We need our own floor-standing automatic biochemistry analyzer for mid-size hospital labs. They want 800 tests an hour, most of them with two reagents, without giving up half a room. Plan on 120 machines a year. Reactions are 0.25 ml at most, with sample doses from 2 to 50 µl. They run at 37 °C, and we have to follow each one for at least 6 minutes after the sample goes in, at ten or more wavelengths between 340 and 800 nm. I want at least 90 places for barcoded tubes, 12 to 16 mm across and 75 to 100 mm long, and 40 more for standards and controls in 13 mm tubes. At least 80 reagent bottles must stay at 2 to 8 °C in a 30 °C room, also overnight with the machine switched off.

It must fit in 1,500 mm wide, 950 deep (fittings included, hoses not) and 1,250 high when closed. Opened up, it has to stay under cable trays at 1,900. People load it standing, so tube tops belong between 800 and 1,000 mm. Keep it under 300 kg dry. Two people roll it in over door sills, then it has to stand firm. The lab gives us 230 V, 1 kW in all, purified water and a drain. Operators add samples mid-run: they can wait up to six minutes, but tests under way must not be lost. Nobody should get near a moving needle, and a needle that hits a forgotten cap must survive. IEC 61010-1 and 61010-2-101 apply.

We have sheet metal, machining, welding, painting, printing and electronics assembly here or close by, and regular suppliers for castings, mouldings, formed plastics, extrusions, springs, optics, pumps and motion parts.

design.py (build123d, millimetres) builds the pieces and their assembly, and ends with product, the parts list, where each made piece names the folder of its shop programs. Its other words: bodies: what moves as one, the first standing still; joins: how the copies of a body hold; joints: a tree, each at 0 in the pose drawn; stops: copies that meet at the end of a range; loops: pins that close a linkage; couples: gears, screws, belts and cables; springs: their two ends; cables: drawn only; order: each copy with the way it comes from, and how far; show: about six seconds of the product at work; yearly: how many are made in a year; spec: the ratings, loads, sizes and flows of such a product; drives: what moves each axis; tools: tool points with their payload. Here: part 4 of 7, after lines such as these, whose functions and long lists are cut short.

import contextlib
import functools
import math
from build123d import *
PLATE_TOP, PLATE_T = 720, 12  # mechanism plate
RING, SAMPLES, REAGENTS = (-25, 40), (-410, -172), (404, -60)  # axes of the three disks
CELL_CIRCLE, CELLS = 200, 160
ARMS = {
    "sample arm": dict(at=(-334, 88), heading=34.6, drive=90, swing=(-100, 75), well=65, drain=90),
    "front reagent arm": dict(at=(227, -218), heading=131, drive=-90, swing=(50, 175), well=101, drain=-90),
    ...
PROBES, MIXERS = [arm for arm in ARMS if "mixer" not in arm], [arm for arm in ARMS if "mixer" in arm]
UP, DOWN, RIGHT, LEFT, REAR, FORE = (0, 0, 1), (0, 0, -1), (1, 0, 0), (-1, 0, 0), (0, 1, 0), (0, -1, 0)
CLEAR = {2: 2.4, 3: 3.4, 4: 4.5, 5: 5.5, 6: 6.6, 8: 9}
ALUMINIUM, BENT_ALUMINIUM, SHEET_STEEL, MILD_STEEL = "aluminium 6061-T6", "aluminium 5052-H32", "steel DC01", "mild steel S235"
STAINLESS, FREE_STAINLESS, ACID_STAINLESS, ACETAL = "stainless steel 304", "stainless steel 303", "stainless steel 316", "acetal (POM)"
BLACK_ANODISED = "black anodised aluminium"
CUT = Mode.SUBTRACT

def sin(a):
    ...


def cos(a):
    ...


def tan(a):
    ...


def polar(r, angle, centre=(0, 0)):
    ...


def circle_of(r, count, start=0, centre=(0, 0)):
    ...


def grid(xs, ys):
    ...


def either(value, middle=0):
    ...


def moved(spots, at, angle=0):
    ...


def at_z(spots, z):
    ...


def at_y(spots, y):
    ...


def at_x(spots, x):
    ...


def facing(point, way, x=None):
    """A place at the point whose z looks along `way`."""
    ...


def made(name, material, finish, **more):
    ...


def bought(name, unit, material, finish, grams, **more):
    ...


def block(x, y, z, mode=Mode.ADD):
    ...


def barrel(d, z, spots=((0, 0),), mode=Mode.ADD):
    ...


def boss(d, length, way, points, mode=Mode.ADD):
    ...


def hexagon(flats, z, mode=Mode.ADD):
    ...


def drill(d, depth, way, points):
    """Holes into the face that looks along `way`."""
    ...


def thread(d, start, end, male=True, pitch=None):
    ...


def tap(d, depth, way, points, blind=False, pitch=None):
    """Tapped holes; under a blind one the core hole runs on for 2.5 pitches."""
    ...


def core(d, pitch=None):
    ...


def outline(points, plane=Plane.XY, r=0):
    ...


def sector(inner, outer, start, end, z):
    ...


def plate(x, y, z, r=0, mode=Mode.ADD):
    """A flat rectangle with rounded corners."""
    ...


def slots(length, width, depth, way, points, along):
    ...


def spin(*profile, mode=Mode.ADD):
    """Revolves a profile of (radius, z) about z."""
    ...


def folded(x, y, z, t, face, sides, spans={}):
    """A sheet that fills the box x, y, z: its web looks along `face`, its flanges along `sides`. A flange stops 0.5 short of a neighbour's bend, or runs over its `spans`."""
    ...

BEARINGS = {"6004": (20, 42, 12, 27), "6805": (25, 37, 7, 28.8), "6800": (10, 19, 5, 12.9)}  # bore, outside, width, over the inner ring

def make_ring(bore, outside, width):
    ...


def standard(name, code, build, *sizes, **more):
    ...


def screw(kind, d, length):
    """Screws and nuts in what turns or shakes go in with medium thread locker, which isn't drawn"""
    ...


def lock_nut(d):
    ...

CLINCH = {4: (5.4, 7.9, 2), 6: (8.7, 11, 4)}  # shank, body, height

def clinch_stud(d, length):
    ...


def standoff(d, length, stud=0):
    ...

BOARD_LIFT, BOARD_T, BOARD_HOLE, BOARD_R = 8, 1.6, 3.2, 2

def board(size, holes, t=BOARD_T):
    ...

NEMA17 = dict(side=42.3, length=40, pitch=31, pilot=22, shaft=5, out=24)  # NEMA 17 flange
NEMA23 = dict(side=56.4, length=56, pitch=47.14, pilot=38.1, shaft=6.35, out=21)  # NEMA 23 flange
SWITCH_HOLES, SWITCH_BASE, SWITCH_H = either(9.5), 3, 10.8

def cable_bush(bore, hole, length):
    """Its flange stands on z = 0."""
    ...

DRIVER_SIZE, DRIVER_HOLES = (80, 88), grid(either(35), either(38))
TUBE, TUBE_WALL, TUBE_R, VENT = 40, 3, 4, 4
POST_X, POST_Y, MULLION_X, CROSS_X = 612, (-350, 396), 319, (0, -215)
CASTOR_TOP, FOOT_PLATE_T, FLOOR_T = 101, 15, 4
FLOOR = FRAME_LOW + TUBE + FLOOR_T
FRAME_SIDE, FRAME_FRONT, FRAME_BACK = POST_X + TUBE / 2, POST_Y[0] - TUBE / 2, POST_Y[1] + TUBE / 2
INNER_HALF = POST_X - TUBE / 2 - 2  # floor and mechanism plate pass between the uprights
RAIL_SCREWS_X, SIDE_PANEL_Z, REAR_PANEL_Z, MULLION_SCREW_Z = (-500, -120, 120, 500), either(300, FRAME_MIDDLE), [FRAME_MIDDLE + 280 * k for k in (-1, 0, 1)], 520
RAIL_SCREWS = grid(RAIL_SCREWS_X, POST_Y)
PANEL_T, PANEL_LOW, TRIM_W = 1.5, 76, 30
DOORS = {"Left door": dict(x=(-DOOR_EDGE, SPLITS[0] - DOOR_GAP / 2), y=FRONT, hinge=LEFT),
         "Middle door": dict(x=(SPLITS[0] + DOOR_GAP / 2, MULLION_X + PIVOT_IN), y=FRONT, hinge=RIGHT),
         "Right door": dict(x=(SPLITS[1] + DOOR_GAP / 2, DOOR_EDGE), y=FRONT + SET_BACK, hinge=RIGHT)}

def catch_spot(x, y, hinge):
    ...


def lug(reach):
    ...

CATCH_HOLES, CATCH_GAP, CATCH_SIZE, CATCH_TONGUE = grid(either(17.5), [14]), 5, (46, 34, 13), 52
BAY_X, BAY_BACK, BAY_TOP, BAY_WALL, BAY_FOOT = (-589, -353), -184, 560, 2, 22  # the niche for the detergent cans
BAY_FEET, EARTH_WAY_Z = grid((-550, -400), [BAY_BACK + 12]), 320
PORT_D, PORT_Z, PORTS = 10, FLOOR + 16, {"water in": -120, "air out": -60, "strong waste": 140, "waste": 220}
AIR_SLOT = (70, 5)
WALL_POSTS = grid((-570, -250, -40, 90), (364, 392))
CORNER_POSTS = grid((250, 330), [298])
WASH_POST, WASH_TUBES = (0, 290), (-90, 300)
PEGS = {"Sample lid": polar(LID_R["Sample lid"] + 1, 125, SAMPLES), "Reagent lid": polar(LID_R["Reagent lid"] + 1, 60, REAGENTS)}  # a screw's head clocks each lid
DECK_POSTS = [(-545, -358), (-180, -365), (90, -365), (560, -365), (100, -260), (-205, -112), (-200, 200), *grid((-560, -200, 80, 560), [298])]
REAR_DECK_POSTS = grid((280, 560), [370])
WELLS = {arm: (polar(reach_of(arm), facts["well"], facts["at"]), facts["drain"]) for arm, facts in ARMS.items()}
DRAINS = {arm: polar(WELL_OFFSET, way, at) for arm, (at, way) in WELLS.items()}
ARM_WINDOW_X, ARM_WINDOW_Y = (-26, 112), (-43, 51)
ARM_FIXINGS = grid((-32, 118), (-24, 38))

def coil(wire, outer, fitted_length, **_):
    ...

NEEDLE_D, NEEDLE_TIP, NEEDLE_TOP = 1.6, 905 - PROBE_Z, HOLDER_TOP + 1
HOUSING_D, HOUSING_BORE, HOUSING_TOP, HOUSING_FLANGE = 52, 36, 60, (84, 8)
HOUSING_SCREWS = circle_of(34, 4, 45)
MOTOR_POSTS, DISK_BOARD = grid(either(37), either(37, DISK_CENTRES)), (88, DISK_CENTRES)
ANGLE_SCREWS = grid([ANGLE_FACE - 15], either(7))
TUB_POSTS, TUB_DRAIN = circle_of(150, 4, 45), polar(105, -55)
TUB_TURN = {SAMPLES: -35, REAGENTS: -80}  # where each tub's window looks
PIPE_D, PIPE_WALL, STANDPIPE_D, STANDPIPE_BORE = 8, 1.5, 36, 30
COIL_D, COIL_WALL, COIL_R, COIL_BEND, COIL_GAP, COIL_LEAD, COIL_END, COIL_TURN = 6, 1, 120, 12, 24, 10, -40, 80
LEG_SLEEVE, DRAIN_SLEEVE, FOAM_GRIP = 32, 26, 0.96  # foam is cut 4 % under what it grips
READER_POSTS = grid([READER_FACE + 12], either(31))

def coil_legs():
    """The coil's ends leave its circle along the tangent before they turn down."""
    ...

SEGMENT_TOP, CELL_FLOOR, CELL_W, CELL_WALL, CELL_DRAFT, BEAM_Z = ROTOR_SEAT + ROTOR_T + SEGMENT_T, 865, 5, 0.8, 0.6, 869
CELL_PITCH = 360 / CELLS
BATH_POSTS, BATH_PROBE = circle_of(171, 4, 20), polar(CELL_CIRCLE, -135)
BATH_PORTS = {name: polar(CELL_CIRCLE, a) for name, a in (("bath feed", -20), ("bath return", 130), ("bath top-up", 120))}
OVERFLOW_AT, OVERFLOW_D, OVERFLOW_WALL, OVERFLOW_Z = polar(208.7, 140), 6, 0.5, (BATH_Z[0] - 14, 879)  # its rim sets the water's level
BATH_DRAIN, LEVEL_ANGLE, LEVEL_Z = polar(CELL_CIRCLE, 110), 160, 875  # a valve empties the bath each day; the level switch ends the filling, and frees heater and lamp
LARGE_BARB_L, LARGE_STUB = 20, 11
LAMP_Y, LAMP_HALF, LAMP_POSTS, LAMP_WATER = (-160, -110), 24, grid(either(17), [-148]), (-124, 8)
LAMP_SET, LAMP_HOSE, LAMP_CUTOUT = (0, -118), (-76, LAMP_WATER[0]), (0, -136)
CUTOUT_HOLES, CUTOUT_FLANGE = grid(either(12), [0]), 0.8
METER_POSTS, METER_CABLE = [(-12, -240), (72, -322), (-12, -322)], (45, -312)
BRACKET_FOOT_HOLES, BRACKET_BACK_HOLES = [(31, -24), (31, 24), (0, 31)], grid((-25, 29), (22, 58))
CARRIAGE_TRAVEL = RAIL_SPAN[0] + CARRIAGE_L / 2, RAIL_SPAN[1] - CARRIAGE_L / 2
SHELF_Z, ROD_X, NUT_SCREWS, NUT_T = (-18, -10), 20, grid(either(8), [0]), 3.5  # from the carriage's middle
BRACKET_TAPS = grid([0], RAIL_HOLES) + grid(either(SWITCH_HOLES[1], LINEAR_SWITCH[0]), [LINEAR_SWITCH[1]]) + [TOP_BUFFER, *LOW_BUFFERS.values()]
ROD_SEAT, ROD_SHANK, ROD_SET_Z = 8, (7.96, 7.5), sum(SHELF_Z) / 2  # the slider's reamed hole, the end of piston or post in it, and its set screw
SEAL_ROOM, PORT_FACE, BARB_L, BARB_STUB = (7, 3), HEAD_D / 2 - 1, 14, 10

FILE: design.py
# ---------------------------------------------------------------- wash head (about the ring's axis; z = 0 under the carrier)
WASH_RANGE, WASH_SCREW = (-36, 10), (WASH_POST[0] - ROD_X, WASH_POST[1])
WASH_CARRIAGE = CARRIAGE_TRAVEL[1] - WASH_RANGE[1]
CARRIER_Z, CARRIER_T, WASH_POST_D = 940, 10, 12
POST_FLAT = ROD_SEAT / 2 - 1  # a flat at each end of the post clocks the head
STATION_STEP = 3  # cells: as far as the ring gains in a cycle
STATIONS = [(28 + STATION_STEP * k) * CELL_PITCH for k in range(8)]  # two detergents, four rinses, one that only empties, and the wiper
# The nozzles land on the cells' floors and give way by 2. To fill, the head rises until their tips are 22 above the floor: they then draw off what is too much.
FILLED_STATIONS, LANDING, FILL_LEVEL = 6, 2, 22
WASH_TOUCH = WASH_RANGE[0] + LANDING
# Each nozzle slides in the carrier under a spring
NOZZLE_D, NOZZLE_FLATS, NOZZLE_Z, NOZZLE_COLLAR, NOZZLE_HOLLOW, NOZZLE_TRAVEL = 6, 10, (-4, 31), CARRIER_T + 3, (4.2, 7), 6
CARRIER_H, CARRIER_HALF, CARRIER_END, CARRIER_COVER_T = 26, 12, 4, 1.5
CARRIER_SCREWS = [polar(r, sum(STATIONS[k:k + 2]) / 2) for r in either(8.5, CELL_CIRCLE) for k in (0, 3, 6)]
NOZZLE_SPRING = dict(wire=0.6, outer=9, active_coils=6, free_length=18, fitted_length=CARRIER_H - NOZZLE_COLLAR, ends="closed")  # 1.6 N at rest, 2.2 N on the floor
NOZZLE_BORE, NOZZLE_TIP, NOZZLE_TOP, NOZZLE_MITRE = 1, CELL_FLOOR - WASH_TOUCH - CARRIER_Z, 44, 15
FILL_D, FILL_BORE, FILL_TIP, FILL_BEND = 1.2, 0.8, NOZZLE_TIP + 6, (33, 6, 12, 5)
SUCTION_Y, FILL_Y = -0.7, 1.05  # outward from the cell's middle: the tubes keep 0.8 from its walls
WIPER_SIZE, WIPER_GROOVE, WIPER_BORE = (4, 4.6, 8), (1, 0.4), 1.7  # bonded to the last tube with epoxy; rigid PVC bears both detergents
WIPER_LEAD_IN, WIPER_STEM, WIPER_HOLLOW_Z = 0.7, 5.3, CARRIER_T + 1  # with the cell's chamfer it finds a mouth that lies 1.5 aside; its body's lower stem is thin, and lets it float by 0.8 each way
POST_ON_RING, STEM_HALF = (WASH_POST[0] - RING[0], WASH_POST[1] - RING[1]), 13
WASH_POST_L = CARRIER_Z - PLATE_TOP - WASH_CARRIAGE - SHELF_Z[1]


@made("Wash post", FREE_STAINLESS, "stainless steel")
def make_wash_post():
    r, spigot, low, length, top = WASH_POST_D / 2, ROD_SHANK[0] / 2, -ROD_SHANK[1], WASH_POST_L, WASH_POST_L + CARRIER_T
    with BuildPart() as post:
        spin((0, low), (spigot - 0.5, low), (spigot, low + 0.5), (spigot, 0), (r, 0), (r, length), (spigot, length), (spigot, top - 0.5), (spigot - 0.5, top), (0, top))
        for z in ((low, -1), (length + 1, top)):
            block((POST_FLAT, r), either(r), z, CUT)
    return post.part


def carrier_band(half, end, z, r):
    with BuildSketch(Plane.XY.offset(z)) as band:
        add(sector(CELL_CIRCLE - half, CELL_CIRCLE + half, STATIONS[0] - end, STATIONS[-1] + end, 0))
        fillet(band.vertices(), r)
    return band.sketch


def carrier_channel():
    return carrier_band(NOZZLE_FLATS / 2 + 0.1, CARRIER_END - 1.4, CARRIER_T, 3.2)


@made("Wash carrier", ALUMINIUM, BLACK_ANODISED)
def make_wash_carrier():
    (x, y), t = POST_ON_RING, CARRIER_T
    with BuildPart() as carrier:
        with BuildSketch() as plan:
            add(sector(CELL_CIRCLE - CARRIER_HALF, CELL_CIRCLE + CARRIER_HALF, STATIONS[0] - CARRIER_END, STATIONS[-1] + CARRIER_END, 0))
            with Locations((x, (y + CELL_CIRCLE) / 2 + 6)):
                Rectangle(2 * STEM_HALF, y - CELL_CIRCLE + 12)
            fillet(plan.vertices(), 4)
        extrude(amount=t)
        extrude(carrier_band(CARRIER_HALF, CARRIER_END, t, 4), amount=CARRIER_H - t, dir=UP)
        extrude(carrier_channel(), amount=CARRIER_H - t, dir=UP, mode=CUT)
        drill(NOZZLE_D, t, UP, [(*polar(CELL_CIRCLE, a), t) for a in STATIONS])
        drill(ROD_SEAT, t, UP, [(x, y, t)])
        tap(4, STEM_HALF - ROD_SEAT / 2 + 0.6, RIGHT, [(x + STEM_HALF, y, t / 2)])
        tap(3, 7, UP, at_z(CARRIER_SCREWS, CARRIER_H), blind=True)
    return carrier.part


@made("Carrier cover", STAINLESS, "black steel")
def make_carrier_cover():
    top = CARRIER_H + CARRIER_COVER_T
    with BuildPart() as cover:
        extrude(carrier_band(CARRIER_HALF, CARRIER_END, CARRIER_H, 4), amount=CARRIER_COVER_T, dir=UP)
        drill(NOZZLE_D + 0.2, CARRIER_COVER_T, UP, [(*polar(CELL_CIRCLE, a), top) for a in STATIONS])
        drill(CLEAR[3], CARRIER_COVER_T, UP, at_z(CARRIER_SCREWS, top))
    return cover.part


def nozzle_body(tubes, stem=NOZZLE_D - 0.05, floor=NOZZLE_HOLLOW[1]):
    """The shoulder inside the spring meets the cover at the end of the travel."""
    r, (low, top), shoulder = NOZZLE_D / 2 - 0.025, NOZZLE_Z, CARRIER_H - NOZZLE_TRAVEL
    with BuildPart() as body:
        spin((0, low), (stem / 2 - 0.5, low), (stem / 2, low + 0.5), (stem / 2, CARRIER_T), (3.6, CARRIER_T), (3.6, shoulder), (r, shoulder), (r, top - 0.4), (r - 0.4, top), (0, top))
        hexagon(NOZZLE_FLATS, (CARRIER_T, NOZZLE_COLLAR))
        drill(NOZZLE_HOLLOW[0], top - floor, UP, [(0, 0, top)])
        for y, d in tubes:
            drill(d + 0.05, floor - low, DOWN, [(0, y, low)])
    return body.part


@made("Nozzle body", ACID_STAINLESS, "stainless steel")
def make_nozzle_body():
    return nozzle_body([(SUCTION_Y, NEEDLE_D), (FILL_Y, FILL_D)])


@made("Dryer body", ACID_STAINLESS, "stainless steel")
def make_dryer_body():
    return nozzle_body([(0, NEEDLE_D)])


@made("Wiper body", ACID_STAINLESS, "stainless steel")
def make_wiper_body():
    """It rocks in the cover's hole, and the spring on its collar sets it upright again."""
    return nozzle_body([(0, NEEDLE_D)], WIPER_STEM, WIPER_HOLLOW_Z)


@made("Nozzle spring", STAINLESS, "stainless steel")
def make_nozzle_spring():
    return coil(**NOZZLE_SPRING)


@made("Suction tube", ACID_STAINLESS, "stainless steel")
def make_suction_tube():
    """Its tip is mitred, so that it stays open on the floor."""
    r = NEEDLE_D / 2
    with BuildPart() as tube:
        barrel(NEEDLE_D, (0, NOZZLE_TOP - NOZZLE_TIP))
        barrel(NOZZLE_BORE, (0, NOZZLE_TOP - NOZZLE_TIP), mode=CUT)
        extrude(outline([(-2 * r, -1), (2 * r, -1), (2 * r, 3 * r * tan(NOZZLE_MITRE)), (-2 * r, -r * tan(NOZZLE_MITRE))], Plane.XZ), amount=NEEDLE_D, both=True, mode=CUT)
    return tube.part


@made("Wiper", "PVC", "white plastic")
def make_wiper():
    """Fills the cell to 0.16 a side: air rushes down the gap, sweeps the walls, and leaves by the groove for the tube."""
    (w, d, h), (groove, deep) = WIPER_SIZE, WIPER_GROOVE
    with BuildPart() as wiper:
        block(either(w / 2), either(d / 2), (0, h))
        chamfer(wiper.edges().group_by(Axis.Z)[0], WIPER_LEAD_IN)
        block(either(groove / 2), either(d / 2), (0, deep), CUT)
        drill(WIPER_BORE, h, UP, [(0, 0, h)])
    return wiper.part


def fill_tube_end():
    rise, r, angle, run = FILL_BEND
    return polar(run, 90 - angle, (r - r * cos(angle), rise + r * sin(angle)))


@made("Fill tube", ACID_STAINLESS, "stainless steel")
def make_fill_tube():
    rise, r, angle, run = FILL_BEND
    with BuildPart() as tube:
        with BuildLine(Plane.XZ) as path:
            straight = Line((0, FILL_TIP), (0, rise))
            bend = RadiusArc((0, rise), (r - r * cos(angle), rise + r * sin(angle)), r)
            Line((r - r * cos(angle), rise + r * sin(angle)), fill_tube_end())
        with BuildSketch(Plane.XY.offset(FILL_TIP)):
            Circle(FILL_D / 2)
            Circle(FILL_BORE / 2, mode=CUT)
        sweep(path=path.line)
    return tube.part


# ================================================================ water and waste
SHEET_T, LIP = 3, 40
WET_Y, WET_X, WET_TOP = -250, (-140, 150), 510
WET_FEET = grid((-100, -40, 110), [WET_Y + 24])
SYRINGES = dict(zip(PROBES, (-88, 0, 88)))
SYRINGE_Z = 380
MANIFOLDS_Z, MANIFOLD_SIZE, MANIFOLD_PORTS = (215, 275), (170, 30, 20), [19 * (k - 3.5) for k in range(8)]
MANIFOLD_HOLES = grid(either(57), [-11])
# Each port has a valve, but a syringe's feed: that valve sits in the syringe's head
MANIFOLD_OUTLETS = ([arm + " rinse" for arm in ARMS] + ["top-up", "fill 1"], [PROBES[0] + " feed", "fill 2", "fill 3", PROBES[1] + " feed", "fill 4", "fill 5", "fill 6", PROBES[2] + " feed"])
VALVE_L, VALVE_D, VALVE_STUB, VALVE_LEADS = 52, 16, 5, (0, 8.9, 32)
RESTRICTOR_L = 10
WET_NUTS = [hole for x in SYRINGES.values() for hole in moved(BRACKET_BACK_HOLES, (x, SYRINGE_Z))] + [hole for z in MANIFOLDS_Z for hole in moved(MANIFOLD_HOLES, (0, z))]
FEET_T = 3
# What stands on the floor: its place, and its holes from there
PUMP_HOLES, COOLER_HOLES, TANK_HOLES, VESSEL_HOLES = grid(either(34), [0]), grid(either(125), either(160)), grid([0], either(128)), grid(either(62), [0])
HEATER_HOLES, TRAY_HOLES, LEAK_HOLES = grid(either(40), [-15]), grid(either(50), [-72]), grid(either(24), [0])
ON_FLOOR = {"water pump": ((-80, -110), PUMP_HOLES), "bath pump": ((-80, 40), PUMP_HOLES), "degasser": ((80, -110), PUMP_HOLES), "heater": ((90, -15), HEATER_HOLES),
            "alkali pump": ((-205, 50), PUMP_HOLES), "acid pump": ((-205, 210), PUMP_HOLES), "vacuum pump": ((-80, 170), PUMP_HOLES),
            "waste pump": ((100, 290), PUMP_HOLES), "degasser pump": ((200, -110), PUMP_HOLES),
            "vacuum vessel": ((100, 110), VESSEL_HOLES), "waste vessel": ((PORTS["waste"], 240), VESSEL_HOLES), "tank": ((-255, -190), TANK_HOLES), "spill tray": ((sum(BAY_X) / 2, -250), TRAY_HOLES),
            "leak sensor": ((-50, 270), LEAK_HOLES), "alkali tee": ((-205, 128), LEAK_HOLES), "acid tee": ((-205, 300), LEAK_HOLES)}
COOLER_AT, AIR_INLET = (-420, 175), grid((-500, -420, -340), range(-66, -20, 10))


@made("Wet panel", SHEET_STEEL, "zinc steel")
def make_wet_panel():
    t = SHEET_T
    with BuildPart() as panel:
        folded(WET_X, (WET_Y, WET_Y + LIP), (FLOOR, WET_TOP), t, FORE, (DOWN, LEFT, RIGHT))
        drill(CLEAR[4], t, UP, at_z(WET_FEET, FLOOR + t))
        drill(CLINCH[4][0], t, FORE, at_y(WET_NUTS, WET_Y))
        drill(6, t, FORE, at_y([hole for x in SYRINGES.values() for hole in moved(BRACKET_TAPS, (x, SYRINGE_Z))], WET_Y))  # room for the screws' tips
    return panel.part


@made("Manifold", ACID_STAINLESS, "stainless steel")
def make_manifold():
    """The gallery runs along x at y = 0; the valves stand on z = 20."""
    length, width, t = MANIFOLD_SIZE
    with BuildPart() as bar:
        block(either(length / 2), (10 - width, 10), (0, t))
        drill(core(PORT_D, 1), length, RIGHT, [(length / 2, 0, t / 2)])
        for way in (LEFT, RIGHT):
            tap(PORT_D, LARGE_STUB + 2, way, [(way[0] * length / 2, 0, t / 2)], pitch=1)
        tap(5, t / 2 - 3.5, UP, [(x, 0, t) for x in MANIFOLD_PORTS])
        drill(CLEAR[4], t, UP, at_z(MANIFOLD_HOLES, t))
    return bar.part


@bought("Plug", "screw plug M10x1, with sealing ring", "stainless steel 316", "stainless steel", 9)
def make_plug():
    with BuildPart() as plug:
        barrel(PORT_D, (-LARGE_STUB, 0))
        hexagon(14, (0, 4))
        thread(PORT_D, (0, 0, 0), (0, 0, -LARGE_STUB), pitch=1)
    return plug.part


def solenoid_valve(stub):
    """A socket wrench turns it by the hexagon under the barb; its leads' block turns within R9.3, clear of its neighbours'."""
    with BuildPart() as valve:
        spin((1, -stub), (2.5, -stub), (2.5, 0), (5, 0), (5, 5), (VALVE_D / 2, 7), (VALVE_D / 2, 38), (2, 38), (2, 42), (2.3, VALVE_L - 4), (1.8, VALVE_L), (1, VALVE_L))
        hexagon(8, (38, 42))
        barrel(2, (37, 43), mode=CUT)
        block(either(2.5), (6, VALVE_LEADS[1]), either(4, VALVE_LEADS[2]))
        thread(5, (0, 0, 0), (0, 0, -stub))
    return valve.part


@bought("Valve", "in-line solenoid valve 2/2, normally shut, 24 V 2.5 W, M5 to barb, EPDM", "PPS and copper", "#2d5fa6 plastic", 32)
def make_valve():
    return solenoid_valve(VALVE_STUB)


@bought("Syringe valve", "in-line solenoid valve 2/2 with a hard seat and no pumping volume, normally shut, 3 bar, 24 V 2.5 W, M5 x 10 to barb, EPDM", "PPS and copper", "#2d5fa6 plastic", 33)
def make_syringe_valve():
    return solenoid_valve(BARB_STUB)


@bought("Restrictor", "orifice restrictor 0.4, M5 male to female, with sealing ring", "stainless steel 316", "stainless steel", 3.5)
def make_restrictor():
    """Passes 1.6 ml a second at 2 bar. All fifteen draw 1.45 l/min, so the pump keeps its pressure and a valve's time is its dose."""
    with BuildPart() as restrictor:
        hexagon(8, (0, RESTRICTOR_L))
        barrel(5, (-VALVE_STUB, 0))
        tap(5, VALVE_STUB + 1.5, UP, [(0, 0, RESTRICTOR_L)])
        barrel(2, (-VALVE_STUB, 2), mode=CUT)
        barrel(0.4, (0, RESTRICTOR_L), mode=CUT)
        thread(5, (0, 0, 0), (0, 0, -VALVE_STUB))
    return restrictor.part


@bought("Pressure switch", "pressure switch 1 bar, M5, 24 V", "brass", "brass", 24)
def make_pressure_switch():
    with BuildPart() as switch:
        spin((0, -VALVE_STUB), (2.5, -VALVE_STUB), (2.5, 0), (5, 0), (5, 4), (8, 5), (8, 24), (4, 24), (4, 30), (0, 30))
        thread(5, (0, 0, 0), (0, 0, -VALVE_STUB))
    return switch.part


def feet(holes, width):
    xs, ys = zip(*holes)
    plate((min(xs) - max(8, width * (len(set(xs)) == 1) / 2), max(xs) + max(8, width * (len(set(xs)) == 1) / 2)),
          (min(ys) - max(8, width * (len(set(ys)) == 1) / 2), max(ys) + max(8, width * (len(set(ys)) == 1) / 2)), (0, FEET_T), 4)
    drill(CLEAR[4], FEET_T, UP, at_z(holes, FEET_T))


def nipples(points, way=UP, d=4.8):
    boss(d, 12, way, points)
    boss(d - 2, 16, way, [Vector(p) - Vector(way) * 4 for p in points], CUT)


PUMP_PORTS, PUMP_TOP, PUMP_LEADS = grid(either(12), [-38]), 54, (0, 50, 28)


@bought("Water pump", "magnet-drive gear pump 24 V 20 W, 2 l/min, with a bypass valve at 2 bar", "PPS and steel", "#4a4d52 plastic", 520)
def make_water_pump():
    with BuildPart() as pump:
        feet(PUMP_HOLES, 50)
        block(either(22), either(25), (0, 20))
        boss(46, 75, FORE, [PUMP_LEADS])
        boss(52, 26, FORE, [(0, -25, 28)])
        block(either(19), (-48, -28), (28, PUMP_TOP))
        nipples(at_z(PUMP_PORTS, PUMP_TOP), d=6.8)
    return pump.part


def diaphragm_pump(drive, head):
    with BuildPart() as pump:
        feet(PUMP_HOLES, 50)
        block(either(16), either(25), (0, 18))
        boss(drive, 75, FORE, [PUMP_LEADS])
        plate(either(head / 2), (-54, -22), (FEET_T, PUMP_TOP), 4)
        nipples(at_z(PUMP_PORTS, PUMP_TOP))
    return pump.part


@bought("Diaphragm pump", "diaphragm pump 24 V 8 W, PTFE and EPDM, 0.6 l/min of liquid or 6 l/min of air", "PP and steel", "#d8d8d2 plastic", 240)
def make_diaphragm_pump():
    return diaphragm_pump(32, 40)


@bought("Vacuum pump", "diaphragm vacuum pump 24 V 20 W, PTFE and EPDM, 20 l/min", "PP and steel", "#d8d8d2 plastic", 620)
def make_vacuum_pump():
    return diaphragm_pump(46, 56)


@bought("Dosing pump", "solenoid dosing pump 24 V 4 W, 0.05 ml a stroke, shut at rest, PTFE and EPDM", "PPS and copper", "#2d5fa6 plastic", 170)
def make_dosing_pump():
    return diaphragm_pump(25, 34)


DETERGENTS, TEE_SIZE, TEE_PORTS = ("alkali", "acid"), (34, 16, 18), grid((-11, 0, 11), [0])  # water in, mixture out, concentrate in


@bought("Mixing tee", "mixing tee with a check valve in each inlet, hose 1.6 mm, PP and EPDM", "PP", "white plastic", 12)
def make_mixing_tee():
    """One stroke of concentrate goes into each cell's 0.5 ml of water: 40 ml an hour, so a can lasts for 50 hours of work."""
    length, width, h = TEE_SIZE
    with BuildPart() as tee:
        feet(LEAK_HOLES, width)
        plate(either(length / 2), either(width / 2), (0, h), 2)
        boss(2.6, 12, UP, at_z(TEE_PORTS, h))
        drill(1.2, 18, UP, at_z(TEE_PORTS, h + 12))
        boss(1.6, 26, RIGHT, [(-13, 0, h - 6)], CUT)
    return tee.part


PUMPS = {"water pump": "Water pump", "bath pump": "Water pump", "alkali pump": "Dosing pump", "acid pump": "Dosing pump", "vacuum pump": "Vacuum pump",
         "waste pump": "Diaphragm pump", "degasser pump": "Diaphragm pump"}
DEGASSER_PORTS = [(0, 0, 170), (0, -25, 30), (0, 25, 140)]  # water out, water in, vacuum


@bought("Degasser", "hollow-fibre degassing module, 1 l/min", "PP", "white plastic", 210)
def make_degasser():
    with BuildPart() as module:
        feet(PUMP_HOLES, 54)
        spin((0, 0), (25, 0), (25, 44), (22, 46), (22, 124), (25, 126), (25, 162), (14, 170), (0, 170))
        for point, way in zip(DEGASSER_PORTS, (UP, FORE, REAR)):
            nipples([Vector(point) - Vector(way)], way, 6.8)
    return module.part


VESSEL_H, VESSEL_OUTLET, VESSEL_LEVEL = 170, (0, 47, PORT_Z - FLOOR), (0, -53, 120)
VESSEL_PORTS = {"vacuum vessel": circle_of(32, 9), "waste vessel": circle_of(38, 12)}


def vessel(ports, nipple):
    """A level switch in its wall stops the run when it is two thirds full."""
    with BuildPart() as jar:
        feet(VESSEL_HOLES, 60)
        spin((0, 0), (48, 0), (48, VESSEL_H - 18), (52, VESSEL_H - 18), (52, VESSEL_H), (0, VESSEL_H))
        boss(18, 12, REAR, [VESSEL_LEVEL])
        barrel(90, (8, VESSEL_H - 3), mode=CUT)
        tap(PORT_D, 8.5, FORE, [VESSEL_LEVEL], pitch=1)
        nipples(at_z(ports, VESSEL_H), d=nipple)
        nipples([VESSEL_OUTLET], REAR, nipple)
    return jar.part


@bought("Vacuum vessel", "vacuum vessel 1 l with a nine-port lid, a sensor port M10x1 and an outlet, hose 4 mm", "PP", "#e6e6e0 plastic", 260)
def make_vacuum_vessel():
    return vessel(VESSEL_PORTS["vacuum vessel"], 4.8)


@bought("Waste vessel", "collecting vessel 1 l with a twelve-port lid, a sensor port M10x1 and an outlet, hose 6 mm", "PP", "#e6e6e0 plastic", 260)
def make_waste_vessel():
    return vessel(VESSEL_PORTS["waste vessel"], 6.8)


LEAK_SIZE = (30, 20, 12)


@bought("Leak sensor", "leak sensor for floors, 5 V, with leads", "PP", "black plastic", 12)
def make_leak_sensor():
    """A wet floor shuts the inlet valve and stops the pumps."""
    length, width, h = LEAK_SIZE
    with BuildPart() as sensor:
        feet(LEAK_HOLES, width)
        plate(either(length / 2), either(width / 2), (0, h), 2)
    return sensor.part


TANK_SIZE, TANK_INLET, TANK_FLOAT, TANK_OUTLET, TANK_OVERFLOW = (190, 236, 250), (50, 80), (-50, 80), (60, 118, 20), (20, 118, 234)


@bought("Tank", "water tank 10 l with a vented cap, an outlet, an overflow, and stainless inserts M5 and M20x1.5", "HDPE", "#e9e9e2 plastic", 1050)
def make_tank():
    w, d, h = TANK_SIZE
    with BuildPart() as tank:
        plate(either(w / 2), either(d / 2), (0, h), 20)
        feet(TANK_HOLES, 60)
        barrel(84, (h, h + 18), [(0, -55)])
        plate(either(w / 2 - 3), either(d / 2 - 3), (3, h - 6), 17, CUT)
        nipples([TANK_OUTLET, TANK_OVERFLOW], REAR, 6.8)
        tap(5, 6, UP, [(*TANK_INLET, h)])
        tap(20, 6, UP, [(*TANK_FLOAT, h)], pitch=1.5)
    return tank.part


@bought("Float switch", "two-level float switch M20x1.5, 180 long, reed contacts", "PP", "white plastic", 26)
def make_float_switch():
    with BuildPart() as float_switch:
        barrel(8, (-180, 14))
        barrel(20, (-8, 0))
        hexagon(24, (0, 6))
        for z in (-60, -170):
            barrel(17, (z, z + 20))
        thread(20, (0, 0, 0), (0, 0, -8), pitch=1.5)
    return float_switch.part


CAN_SIZE, CANS, CAN_NECK = (84, 110, 252), grid(either(44), [0]), (38, 16)
LANCE_HOSE, LANCE_LEADS = (-8, 0), (6, 0)
# Through the can bay's wall go each lance's hose and leads, whose slack for a change of cans is left off, and the left door's earth wire
BAY_WAYS = [(sum(BAY_X) / 2 + x + port[0], z) for x, _ in CANS for port, z in ((LANCE_HOSE, 515), (LANCE_LEADS, 485))] + [(BAY_X[0] + 15, EARTH_WAY_Z)]


@bought("Spill tray", "spill tray 216 x 124 x 80, 2 l, with a lug", "PP", "grey plastic", 190)
def make_spill_tray():
    with BuildPart() as tray:
        plate(either(108), either(62), (0, 80), 10)
        feet(TRAY_HOLES, 24)
        plate(either(106), either(60), (FEET_T, 80), 8, CUT)
    return tray.part


@bought("Detergent can", "can of detergent concentrate 2 l, neck 38", "HDPE", "white plastic", 160)
def make_detergent_can():
    (w, d, h), (neck, high) = CAN_SIZE, CAN_NECK
    with BuildPart() as can:
        plate(either(w / 2), either(d / 2), (0, h), 14)
        chamfer(can.edges().group_by(Axis.Z)[-1], 12)
        barrel(neck, (h, h + high))
        plate(either(w / 2 - 1.5), either(d / 2 - 1.5), (1.5, h - 14), 12.5, CUT)
        barrel(neck - 5, (h - 14, h + high), mode=CUT)
        thread(neck, (0, 0, h + high), (0, 0, h + 2), pitch=3)
    return can.part


@bought("Suction lance", "suction lance for a 2 l can: vented screw cap 38, dip tube, and a float switch with a reed contact", "PP", "grey plastic", 40)
def make_suction_lance():
    """z = 0 lies on the can's neck. The float drops with 0.25 l left, six hours before the can runs dry."""
    (neck, high), floor = CAN_NECK, 1.5 - CAN_SIZE[2] - CAN_NECK[1]
    with BuildPart() as lance:
        barrel(neck + 6, (4 - high, 4))
        tap(neck, high - 4, DOWN, [(0, 0, 4 - high)], pitch=3)
        barrel(6, (floor + 2, 0), [LANCE_HOSE])
        barrel(6, (floor + 16, 10), [LANCE_LEADS])
        barrel(17, (floor + 20, floor + 40), [LANCE_LEADS])
        nipples([(*LANCE_HOSE, 4)])
        barrel(2.8, (floor, 4), [LANCE_HOSE], CUT)
    return lance.part


HEATER_SIZE, HEATER_WATER, HEATER_BORE, HEATER_SET = (100, 45, 30), (12, 15), (-3, 15), (30, -3)
CARTRIDGE_D, CUTOUT_AT = 8, (-10, 4)


@made("Heater block", ALUMINIUM, "aluminium")
def make_heater_block():
    length, width, h = HEATER_SIZE
    with BuildPart() as heater:
        block(either(length / 2), either(width / 2), (0, h))
        drill(core(PORT_D, 1), length, RIGHT, [(length / 2, *HEATER_WATER)])
        for way in (LEFT, RIGHT):
            tap(PORT_D, LARGE_STUB + 2, way, [(way[0] * length / 2, *HEATER_WATER)], pitch=1)
        drill(CARTRIDGE_D, 64, RIGHT, [(length / 2, *HEATER_BORE)])
        tap(4, h - HEATER_BORE[1] - 3.4, UP, [(*HEATER_SET, h)])
        tap(3, 5, UP, at_z(moved(CUTOUT_HOLES, CUTOUT_AT), h), blind=True)
        drill(CLEAR[4], h, UP, at_z(HEATER_HOLES, h))
    return heater.part


@bought("Cartridge heater", "heater cartridge 24 V 150 W, 8 across and 60 long, with leads", STAINLESS, "stainless steel", 16)
def make_cartridge_heater():
    with BuildPart() as heater:
        barrel(CARTRIDGE_D - 0.05, (-60, 0))
        barrel(4, (0, 10))
    return heater.part


def cut_out():
    with BuildPart() as cutout:
        with BuildSketch():
            SlotOverall(31, 8)
        extrude(amount=CUTOUT_FLANGE)
        barrel(16, (0, 12))
        for y in either(4):
            block(either(2.4), either(0.4, y), (12, 20))
        drill(CLEAR[3], CUTOUT_FLANGE, UP, at_z(CUTOUT_HOLES, CUTOUT_FLANGE))
    return cutout.part


@bought("Thermal cut-out", "bimetal disc thermostat, 80 C, opens when hot, reset by hand, 24 V 10 A, sleeved tabs", "phenolic", "black plastic", 6)
def make_thermal_cut_out():
    return cut_out()


@bought("Lamp cut-out", "bimetal disc thermostat, 55 C, opens when hot, 24 V 10 A, sleeved tabs", "phenolic", "black plastic", 6)
def make_lamp_cut_out():
    return cut_out()


# The glycol holds 9 kJ/K: against a load of 30 W and in a band of 3 K the compressor runs for 3 minutes and rests for 15.
COOLER = "open-frame glycol chiller, sealed at the factory: hermetic compressor, fan-cooled condenser, insulated 2.3 l tank with evaporator, NTC and pump; R600a, 230 V 100 W, cooling 180 W"
COOLER_PIPES, COOLER_BOX = [(-112, 150, 80), (112, 150, 140)], (0, 152, 135)
COOLANT_X, COOLANT_Y, COOLANT_Z, COOLANT_PUMP = (-110, 20), (-90, 170), (225, 355), (-70, 120, 56)
COOLANT_PORTS, COOLANT_PIPES, COOLANT_NTC = [(20, -70, 250), (20, -35, 250)], grid((-80, -10), [COOLANT_Y[1]]), (-20, 140, COOLANT_Z[1])


@bought("Coolant tank", COOLER, "PP and foam", "black rubber", 1900)
def make_coolant_tank():
    (x, y, h), top = COOLANT_PUMP, COOLANT_Z[1]
    with BuildPart() as tank:
        plate(COOLANT_X, COOLANT_Y, COOLANT_Z, 8)
        block((COOLANT_X[0] + 13, COOLANT_X[1] - 13), (COOLANT_Y[0] + 13, COOLANT_Y[1] - 13), (COOLANT_Z[0] + 13, top - 13), CUT)
        barrel(10, (20, COOLANT_Z[0]), [(-100, -60), (-100, 162), (-48, 162), (12, -27)])
        barrel(52, (top, top + h), [(x, y)])
        barrel(36, (top, top + 14), [(x, -40)])
        nipples(COOLANT_PORTS, RIGHT, 6.8)
    return tank.part


@bought("Condenser", COOLER, "zinc steel", "zinc steel", 4100)
def make_condenser():
    with BuildPart() as frame:
        block(either(110), either(190), (0, 20))
        block(either(108), either(190), (0, 18), CUT)
        for side in (-1, 1):
            block((side * 108, side * 140), either(190), (0, FEET_T))
        drill(CLEAR[6], FEET_T, UP, at_z(COOLER_HOLES, FEET_T))
        block(either(100), (-182, -102), (20, 215))
        with Locations((0, -182, 117)), GridLocations(12, 1, 15, 1):
            Box(6, 12, 180, mode=CUT)
        boss(183, 26, REAR, [(0, -102, 117.5)])
        boss(176, 24, REAR, [(0, -100, 117.5)], CUT)
        boss(76, 66, REAR, [(0, -102, 117.5)])
    return frame.part


@bought("Compressor", COOLER, "mild steel S235", "black steel", 6400)
def make_compressor():
    with BuildPart() as compressor:
        with BuildSketch(Plane((0, 55, 36))):
            Ellipse(92, 72)
        extrude(amount=160)
        fillet(compressor.edges().group_by(Axis.Z)[0] + compressor.edges().group_by(Axis.Z)[-1], 26)
        plate(either(87), (-12, 122), (33, 37), 10)
        barrel(20, (20, 34), grid(either(76), (0, 110)))
        block(either(31), (110, COOLER_BOX[1]), either(28, COOLER_BOX[2]))
        for x, y, z in COOLER_PIPES:
            boss(8, abs(x) + 4, RIGHT if x > 0 else LEFT, [(0, 55, z)])
            boss(7, y - 55, REAR, [(x, 55, z)])
    return compressor.part


# ================================================================ electrics (on their panel, as y and z)
DRY_X, DRY_Y, DRY_TOP = MULLION_X + 26, (FRAME_FRONT + TUBE, 340), 580
DRY_FEET = grid([MULLION_X], (-290, 0, 300))
MAIN_SIZE, MAIN_HOLES = (200, 120), grid((-95, 0, 95), either(55))
MAIN_PLUGS = {"supply": (79, 51), "contactor": (64, 51), "hood contactor": (24, 30), "ring bus": (46, 51), "arm bus": (19, 51), "disk bus": (-19, 51), "photometer": (-46, 53), "readers": (-74, 53), "alarms": (-66, 41),
              "hood": (-94, 40), "bath sensor": (-94, 26), "tub sensor": (-94, 12), "cans": (-94, -8), "levels": (-94, -38), "dilution valves": (-36, -54), "lower valves": (-66, -53), "upper valves": (-28, -45), "bath drain": (-22, -54),
              "pumps": (24, -53), "lamp relay": (51, -53), "heater relay": (62, -53), "fan": (78, -53), "network": (90, -34)}
SUPPLY_SIZE, SUPPLY_HOLES = (225, 124, 41), grid(either(75), either(25))
LAMP_SUPPLY_SIZE, LAMP_SUPPLY_HOLES = (99, 82, 30), grid(either(27.5), [0])
RELAY_HOLES, STRIP_HOLES, STRIP_PITCH, STRIP_POLES = grid(either(23.8), [0]), grid(either(30), [0]), 10, 4
THERMOSTAT_SIZE, THERMOSTAT_HOLES = (80, 70, 40), grid(either(46), [0])
EARTH_WAYS, EARTH_PITCH, EARTH_BAR_HOLES, PANEL_EARTH = 14, 7, grid(either(55), [0]), (300, 320)
CONTACTOR_SIZE, CONTACTOR_HOLES = (45, 75, 70), grid([0], either(44))
ON_PANEL = {"main board": ((-190, 470), MAIN_HOLES, 3), "first linear board": ((-240, 320), DRIVER_HOLES, 3), "second linear board": ((-130, 320), DRIVER_HOLES, 3),
            "heater relay": ((-20, 250), RELAY_HOLES, 4), "lamp relay": ((170, 535), RELAY_HOLES, 4), "stop contactor": ((-20, 380), CONTACTOR_HOLES, 3), "hood contactor": ((-50, 505), CONTACTOR_HOLES, 3),
            "Thermostat": ((100, 250), THERMOSTAT_HOLES, 3), "Terminal strip": ((230, 290), STRIP_HOLES, 3), "Earth bar": ((250, 210), EARTH_BAR_HOLES, 3)}
GUARD_X, GUARD_Y, GUARD_TOP = (DRY_X, INNER_HALF), (DRY_Y[0] + 2, -300), PLATE_TOP - PLATE_T - 2
GUARD_FEET, GUARD_SCREWS, GUARD_EARTH = grid((400, 540), [-317]), grid([-317], (250, 560)), (520, 300)
GUARD_WAY, GUARD_WAY_D = (560, 260), 10  # for the door's earth wire
SUPPLY_AT, LAMP_SUPPLY_AT = (150, 400), (40, 530)


@made("Electrics panel", SHEET_STEEL, "zinc steel")
def make_electrics_panel():
    t = SHEET_T
    with BuildPart() as panel:
        folded((DRY_X - LIP, DRY_X), DRY_Y, (FLOOR, DRY_TOP), t, RIGHT, (DOWN, FORE, REAR))
        drill(CLEAR[4], t, UP, at_z(DRY_FEET, FLOOR + t))
        drill(CLEAR[6], t, FORE, [(MULLION_X, DRY_Y[0], MULLION_SCREW_Z)])
        for at, holes, d in ON_PANEL.values():
            if d == 3:
                tap(d, t, RIGHT, at_x(moved(holes, at), DRY_X))
            else:
                drill(CLINCH[d][0], t, RIGHT, at_x(moved(holes, at), DRY_X))
        drill(4, t, RIGHT, [(DRY_X, *PANEL_EARTH)])
        tap(4, t, RIGHT, at_x(GUARD_SCREWS, DRY_X))
        drill(CLEAR[4], t, RIGHT, at_x(moved(SUPPLY_HOLES, SUPPLY_AT), DRY_X))
        drill(CLEAR[3], t, RIGHT, at_x(moved(LAMP_SUPPLY_HOLES, LAMP_SUPPLY_AT), DRY_X))
    return panel.part


@made("Electrics guard", SHEET_STEEL, "zinc steel")
def make_electrics_guard():
    """Stands behind the right door: the mains wiring is reached only with a tool."""
    t = PANEL_T
    with BuildPart() as guard:
        folded(GUARD_X, GUARD_Y, (FLOOR, GUARD_TOP), t, REAR, (LEFT, RIGHT, DOWN))
        drill(CLEAR[4], t, UP, at_z(GUARD_FEET, FLOOR + t))
        drill(CLEAR[4], t, LEFT, at_x(GUARD_SCREWS, DRY_X))
        drill(4, t, REAR, at_y([GUARD_EARTH], GUARD_Y[1]))
        drill(GUARD_WAY_D, t, REAR, at_y([GUARD_WAY], GUARD_Y[1]))
    return guard.part


# The drip tray roofs the mains bay; cables pass over the panel's edge below it
DRIP_X, DRIP_Y, DRIP_RIM, DRIP_DEPTH, DRIP_WALL, DRIP_DRAFT, DRIP_POST_L = (DRY_X - 4, INNER_HALF - 1), (-296, 372), 20, 12, 3.1, 10, 90  # formed from sheet of 4
DRIP_POSTS, DRIP_DRAIN = grid((400, DRIP_X[1] - 11), (DRIP_Y[0] + 9, DRIP_Y[1] - 9)), (385, 328)
DRIP_SEAT, DRIP_NIPPLE_L = PLATE_TOP - PLATE_T - DRIP_POST_L, 16


def upside_down(spots):
    return [(x, -y) for x, y in spots]


@functools.cache
def drip_body(inset, low=-10):
    """The tray as it is formed, upside down: z = 0 is the face of the rim that lies on the posts."""
    (left, right), (front, back), rim, edge = DRIP_X, DRIP_Y, DRIP_WALL - inset, DRIP_RIM + inset * tan(45 - DRIP_DRAFT / 2)
    middle = (left + right) / 2, -(front + back) / 2
    with BuildPart() as body:
        with BuildSketch(Plane.XY.offset(low)), Locations(middle):
            RectangleRounded(right - left + 16, back - front + 16, 10)
        extrude(amount=rim - low, taper=DRIP_DRAFT)
        with BuildSketch(Plane.XY.offset(rim)), Locations(middle):
            RectangleRounded(right - left - 2 * edge, back - front - 2 * edge, 20 - inset)
        extrude(amount=DRIP_DEPTH, taper=DRIP_DRAFT)
        fillet(body.faces().filter_by(Plane.XY).sort_by(Axis.Z)[1].inner_wires()[0].edges(), 2 + inset)
        fillet(body.edges().group_by(Axis.Z)[-1], DRIP_WALL + 2 - inset)
    return body.part


@made("Drip tray", "ABS V0", "grey plastic")
def make_drip_tray():
    with BuildPart() as tray:
        add(drip_body(0))
        add(drip_body(DRIP_WALL), mode=CUT)
        block(DRIP_X, (-DRIP_Y[1], -DRIP_Y[0]), (0, 2 * DRIP_DEPTH), Mode.INTERSECT)
        drill(CLEAR[4], DRIP_WALL, UP, at_z(upside_down(DRIP_POSTS), DRIP_WALL))
        drill(6, DRIP_WALL, UP, at_z(upside_down([DRIP_DRAIN]), DRIP_WALL + DRIP_DEPTH))
    return tray.part


@bought("Drip nipple", "drain nipple for 6 mm hose with a flat flange 18, to be solvent-bonded", "ABS", "grey plastic", 1)
def make_drip_nipple():
    with BuildPart() as nipple:
        spin((2.25, 0), (9, 0), (9, 2), (3, 2), (3, 10), (3.5, 10), (2.9, DRIP_NIPPLE_L), (2.25, DRIP_NIPPLE_L))
    return nipple.part


@bought("Drip standoff", "hexagon standoff M4 x 90, male and female", "brass", "nickel", 31)
def make_drip_standoff():
    return standoff(4, DRIP_POST_L, 8)


@bought("Guard bush", "cable bush for a 10 hole, bore 7", "PA66", "black plastic", 0.3)
def make_guard_bush():
    return cable_bush(7, GUARD_WAY_D, 5)


def power_supply(size, holes, d):
    """Its terminals lie on a step at the +x end."""
    length, width, h = size
    with BuildPart() as supply:
        block(either(length / 2), either(width / 2), (0, h))
        block((length / 2 - 14, length / 2), either(width / 2 - 2), (h / 2, h), CUT)
        slots(length / 3, 4, 1, UP, at_z(grid([-length / 6], range(-30, 31, 10)), h), RIGHT)
        tap(d, 6, DOWN, at_z(holes, 0))
    return supply.part


@bought("Main supply", "enclosed power supply 230 V to 24 V 600 W, 25 A, 225 x 124 x 41, with terminal cover", "aluminium", "aluminium", 950)
def make_main_supply():
    return power_supply(SUPPLY_SIZE, SUPPLY_HOLES, 4)


@bought("Lamp supply", "enclosed power supply 230 V to 12 V 50 W, 4.2 A, 99 x 82 x 30, with terminal cover", "aluminium", "aluminium", 230)
def make_lamp_supply():
    return power_supply(LAMP_SUPPLY_SIZE, LAMP_SUPPLY_HOLES, 3)


@bought("Relay", "solid state relay 20 A, 5 to 60 V DC, control 3 to 32 V DC, with terminal cover", "PBT", "black plastic", 90)
def make_relay():
    with BuildPart() as relay:
        block(either(29), either(22.5), (0, 23))
        for x, _ in RELAY_HOLES:
            block((x - math.copysign(5, x), 2 * x), either(6), (FEET_T, 23), CUT)
        drill(CLEAR[4], FEET_T, UP, at_z(RELAY_HOLES, FEET_T))
        drill(8, 3, UP, at_z(grid(either(22), either(14)), 23))
    return relay.part


@bought("Contactor", "two-channel safety contactor 24 V DC, two force-guided contacts 16 A in series, one signal contact, with terminal cover", "PA66", "#e3c21a plastic", 260)
def make_contactor():
    w, d, h = CONTACTOR_SIZE
    with BuildPart() as contactor:
        plate(either(10), either(50), (0, FEET_T), 3)
        plate(either(w / 2), either(d / 2), (0, h), 2)
        drill(6, 3, UP, at_z(grid((-14, 0, 14), either(28)), h))
        drill(CLEAR[3], FEET_T, UP, at_z(CONTACTOR_HOLES, FEET_T))
    return contactor.part


@bought("Thermostat", "refrigeration thermostat 230 V, relay 16 A, NTC input, set to 2 C, rests 3 minutes between starts, with terminal cover", "PC", "grey plastic", 170)
def make_thermostat():
    w, d, h = THERMOSTAT_SIZE
    with BuildPart() as thermostat:
        plate(either(52), either(10), (0, FEET_T), 3)
        plate(either(w / 2), either(d / 2), (0, h), 3)
        barrel(18, (h, h + 6))
        drill(CLEAR[3], FEET_T, UP, at_z(THERMOSTAT_HOLES, FEET_T))
    return thermostat.part


def in_row(k, count, pitch):
    return (k - (count - 1) / 2) * pitch


@bought("Terminal strip", "barrier terminal strip with cover, 4 poles, 2.5 mm2, 450 V, 24 A", "PA66", "black plastic", 28)
def make_terminal_strip():
    with BuildPart() as strip:
        plate(either(35), either(11), (0, FEET_T), 2)
        block(either(STRIP_POLES * STRIP_PITCH / 2 + 2), either(11), (0, 16))
        drill(4, 22, REAR, [(in_row(k, STRIP_POLES, STRIP_PITCH), 11, 8) for k in range(STRIP_POLES)])
        drill(CLEAR[3], FEET_T, UP, at_z(STRIP_HOLES, FEET_T))
    return strip.part


@bought("Earth bar", "earth terminal bar, 14 ways, 6 mm2", "brass", "brass", 85)
def make_earth_bar():
    with BuildPart() as bar:
        block(either(60), either(4), (0, FEET_T))
        block(either(EARTH_WAYS * EARTH_PITCH / 2 + 1), either(4), (0, 14))
        drill(4, 8, REAR, [(in_row(k, EARTH_WAYS, EARTH_PITCH), 4, 9) for k in range(EARTH_WAYS)])
        drill(CLEAR[3], FEET_T, UP, at_z(EARTH_BAR_HOLES, FEET_T))
    return bar.part


LUG_RING = 1.2

@bought("Earth lug", "ring terminal M4 with tooth washer, 1.5 mm2", "copper", "brass", 1.5)
def make_earth_lug():
    with BuildPart() as ring:
        barrel(9, (0, LUG_RING))
        block(either(2), (0, 16), (0, LUG_RING))
        block(either(2), (8, 16), (0, 4))
        barrel(4.3, (0, LUG_RING), mode=CUT)
    return ring.part


@made("Main board", "FR4", "green plastic")
def make_main_board():
    x, y = MAIN_PLUGS["network"]
    with BuildPart() as laminate:
        add(board(MAIN_SIZE, MAIN_HOLES))
        drill(3.25, BOARD_T, UP, at_z(grid([x - 0.25], either(5.715, y)), BOARD_T))  # pegs of the RJ45 jack
    return laminate.part


# ================================================================ floor and mechanism plate
DISKS = {"reaction ring": RING, "reagent disk": REAGENTS, "sample disk": SAMPLES}
SERVICE_HOLES = {"ring": (-140, -150), "wash": WASH_TUBES, "bath": (-155, 270), "sample reader": (-125, -300), "reagent reader": (545, -280)}
SERVICE_D, PLATE_EARTH = 40, (540, 200)
ALL_DECK_POSTS = [*DECK_POSTS, *REAR_DECK_POSTS, *WALL_POSTS, *CORNER_POSTS, *PEGS.values()]
BATH_HOSES = [BATH_PORTS["bath return"], BATH_PORTS["bath top-up"], BATH_DRAIN, OVERFLOW_AT, LAMP_HOSE]


@bought("Service bush", "cable bush for a 40 hole, bore 36", "PA66", "black plastic", 4)
def make_service_bush():
    return cable_bush(SERVICE_D - 4, SERVICE_D, PLATE_T)


@made("Floor", SHEET_STEEL, "zinc steel")
def make_floor():
    t = FLOOR_T
    with BuildPart() as floor:
        block(either(INNER_HALF), (FRAME_FRONT, FRAME_BACK - 1), (-t, 0))
        block(either(TUBE / 2 + 1.5, MULLION_X), (FRAME_FRONT, FRAME_FRONT + TUBE + 1.5), (-t, 0), CUT)
        drill(CLEAR[6], t, UP, at_z(RAIL_SCREWS, 0))
        slots(*AIR_SLOT, t, UP, at_z(AIR_INLET, 0), RIGHT)
        drill(CLEAR[6], t, UP, at_z(moved(COOLER_HOLES, COOLER_AT), 0))
        tap(4, t, UP, at_z(WET_FEET + DRY_FEET + GUARD_FEET + BAY_FEET + [hole for at, holes in ON_FLOOR.values() for hole in moved(holes, at)], 0))
    return floor.part


@made("Mechanism plate", ALUMINIUM, "aluminium")
def make_mechanism_plate():
    t, wash = PLATE_T, WASH_SCREW
    in_tubs = lambda spots: [spot for at, turn in TUB_TURN.items() for spot in moved(spots, at, turn)]
    in_disks = lambda spots: [spot for at in DISKS.values() for spot in moved(spots, at)]
    with BuildPart() as base:
        plate(either(INNER_HALF), (FRAME_FRONT, FRAME_BACK - 1), (-t, 0), 5)
        plate(either(TUBE / 2 + 6, MULLION_X), (FRAME_FRONT - 10, FRAME_FRONT + TUBE + 6), (-t, 0), 5, CUT)
        for x, y in (catch_spot(**sizes) for sizes in DOORS.values()):
            plate(either(CATCH_TONGUE / 2, x), (y + CATCH_GAP + 1, FRAME_FRONT + 10), (-t, 0), 3)
            tap(3, t, UP, at_z(moved(CATCH_HOLES, (x, y)), 0))
        drill(CLEAR[6], t, UP, at_z(RAIL_SCREWS, 0))
        for arm in ARMS.values():
            extrude(outline(moved(grid(ARM_WINDOW_X[:1], ARM_WINDOW_Y) + grid(ARM_WINDOW_X[1:], ARM_WINDOW_Y[::-1]), arm["at"], arm["drive"]), r=2), amount=t, dir=DOWN, mode=CUT)
            tap(4, t, UP, at_z(moved(ARM_FIXINGS, arm["at"], arm["drive"]), 0))
        drill(HOUSING_D + 0.5, t, UP, at_z(DISKS.values(), 0))
        tap(5, t, UP, at_z(in_disks(HOUSING_SCREWS), 0))
        tap(4, t, UP, at_z(in_disks(MOTOR_POSTS + ANGLE_SCREWS) + moved(BRACKET_FOOT_HOLES, wash) + DRIP_POSTS + [PLATE_EARTH], 0))
        plate((wash[0] - 27, wash[0] + 23), either(23, wash[1]), (-t, 0), 2, CUT)
        tap(6, t, UP, at_z([*ALL_DECK_POSTS, *in_tubs(TUB_POSTS + READER_POSTS), *moved(BATH_POSTS + LAMP_POSTS + METER_POSTS, RING)], 0))
        drill(PIPE_D + 0.5, t, UP, at_z(DRAINS.values(), 0))
        drill(7, t, UP, at_z([at for at, _ in WELLS.values()], 0))
        drill(12, t, UP, at_z(in_tubs([TUB_DRAIN]) + moved(BATH_HOSES, RING), 0))
        drill(LEG_SLEEVE + 1, t, UP, at_z(moved(coil_legs(), REAGENTS, TUB_TURN[REAGENTS] + COIL_TURN), 0))
        drill(SERVICE_D, t, UP, at_z(SERVICE_HOLES.values(), 0))
    return base.part


# ================================================================ putting it together
PLACES, BODIES, ORDER, JOINS, JOINTS, COUPLES, LOOPS, STOPS, SPRINGS, DRIVES, TOOLS, CABLES = {}, {"frame": []}, [], [], [], [], [], [], [], [], [], []
OPEN_STEPS, FITTINGS = [ORDER], {}
ORIGIN = Location()


def join(a, b, how):
    JOINS.append([a, b, how])


class Unit:
    """Places pieces in a sub-assembly's own coordinates, and notes the step at which each goes in."""

    def __init__(self, at=ORIGIN, body="frame"):
        self.at, self.body = at, body

    def within(self, at=ORIGIN, body=None):
        return Unit(self.at * at, body or self.body)

    def point(self, p):
        return [round(v, 3) for v in (self.at * Location(p)).position]

    def way(self, v):
        return [round(c, 6) + 0.0 for c in (self.at * Location(v)).position - self.at.position]

    def points(self, *points, r=0):
        """Corners of a cable that this unit carries; r: a wider bend than the cable's own."""
        return [(self.body, Vector(self.point(tuple(p))), r) for p in points]

    def add(self, name, at=ORIGIN, body=None):
        PLACES.setdefault(name, []).append(self.at * at)
        copy = f"{name}-{len(PLACES[name])}"
        BODIES.setdefault(body or self.body, []).append(copy)
        return copy

    def step(self, copies, way=UP, travel=60, path=None, **words):
        way_in = {"path": [self.way(move) for move in path]} if path else {} if "in_place" in words else {"from": self.way(way), "travel": travel}
        OPEN_STEPS[-1].append({"put": list(copies), **way_in, **words})
        return copies

    def put(self, name, at=ORIGIN, way=UP, travel=60, body=None, **words):
        return self.step([self.add(name, at, body)], way, travel, **words)[0]

    def each(self, name, way, points, travel=60, x=None, **words):
        """Like pieces whose own z looks along `way`, in one step: screws, posts, fittings."""
        return self.step([self.add(name, facing(p, way, x)) for p in points], way, travel, **words)

    def fittings(self, name, way, places, travel=60):
        """Like pieces that a hose or wire goes to, each under its own name."""
        FITTINGS.update({label: self.within(facing(p, way)) for label, p in places.items()})
        return self.each(name, way, places.values(), travel)

    def pressed(self, name, way, points, into, travel=20):
        for copy in self.each(name, way, points, travel):
            join(copy, into, "press")

    def earth_stud(self, label, panel, t):
        """A stud through a sheet whose far face is z = 0, with its lug toward +y."""
        join(self.put(clinch_stud(4, 10), way=DOWN, travel=15), panel, "press")
        FITTINGS[label + " earth"] = lug = self.within(Pos(0, 0, t))
        lug.put("Earth lug", travel=12)
        lug.put(lock_nut(4), Pos(0, 0, LUG_RING), travel=12)

    def earth_screw(self, label):
        FITTINGS[label + " earth"] = self
        self.put("Earth lug", travel=20)
        self.put(screw("Button", 4, 6), Pos(0, 0, LUG_RING), travel=20)

    @contextlib.contextmanager
    def group(self, name, way=UP, travel=300, **words):
        OPEN_STEPS.append([])
        yield
        steps = OPEN_STEPS.pop()
        OPEN_STEPS[-1].append({"group": name, "steps": steps})
        self.step(["@" + name], way, travel, **words)

    def joint(self, name, kind, on, moves, at, axis, span=None, **words):
        JOINTS.append({"name": name, "type": kind, "on": on, "moves": moves, "at": self.point(at), "axis": self.way(axis), **({"range": list(span)} if span else {}), **words})

    def bearing(self, size, z, turning, way=UP, travel=40):
        bore, outside, width, over = BEARINGS[size]
        inner = standard(f"Bearing {size} inner ring", f"BEARING {size}", make_ring, bore, over, width)
        outer = standard(f"Bearing {size} outer ring", f"BEARING {size}", make_ring, over + 0.3, outside, width)
        return self.step([self.add(inner, Pos(0, 0, z), turning), self.add(outer, Pos(0, 0, z))], way, travel)

    def switch(self, point, way, along):
        seat = self.within(facing(point, way, along))
        switch = seat.put("Slot switch", travel=30)
        seat.each(screw("Cap", 3, 6), UP, [(x, 0, SWITCH_BASE) for x in SWITCH_HOLES])
        return switch

    def board(self, name, holes):
        """A board above z = 0, on a standoff at each hole."""
        self.each("Board standoff", UP, at_z(holes, 0))
        self.put(name, Pos(0, 0, BOARD_LIFT))
        self.each(screw("Cap", 3, 6), UP, at_z(holes, BOARD_LIFT + BOARD_T))

    def stepper(self, name, rotor, pulley, hub_z, flipped=False):
        """A stepper with its flange on z = 0 and its pulley, as a group that comes from behind."""
        spinning, (shaft, hub) = self.within(body=rotor), (NEMA17["shaft"], 16) if name == "Arm motor" else (NEMA23["shaft"], 18)
        with self.group(rotor, DOWN, 70):
            parts = self.step([self.add(name), spinning.add(name + " rotor")])
            wheel = spinning.put(pulley, Location((0, 0, hub_z), (0, 180 * flipped, 0)))
            spinning.each(screw("Set", 3, 5), REAR, [(0, shaft / 2 - 0.5 + 5, hub_z + (-3.5 if flipped else 3.5))], 20)
        self.joint(rotor, "hinge", self.body, rotor, (0, 0, 0), UP)
        return parts, wheel


ROOT = Unit()
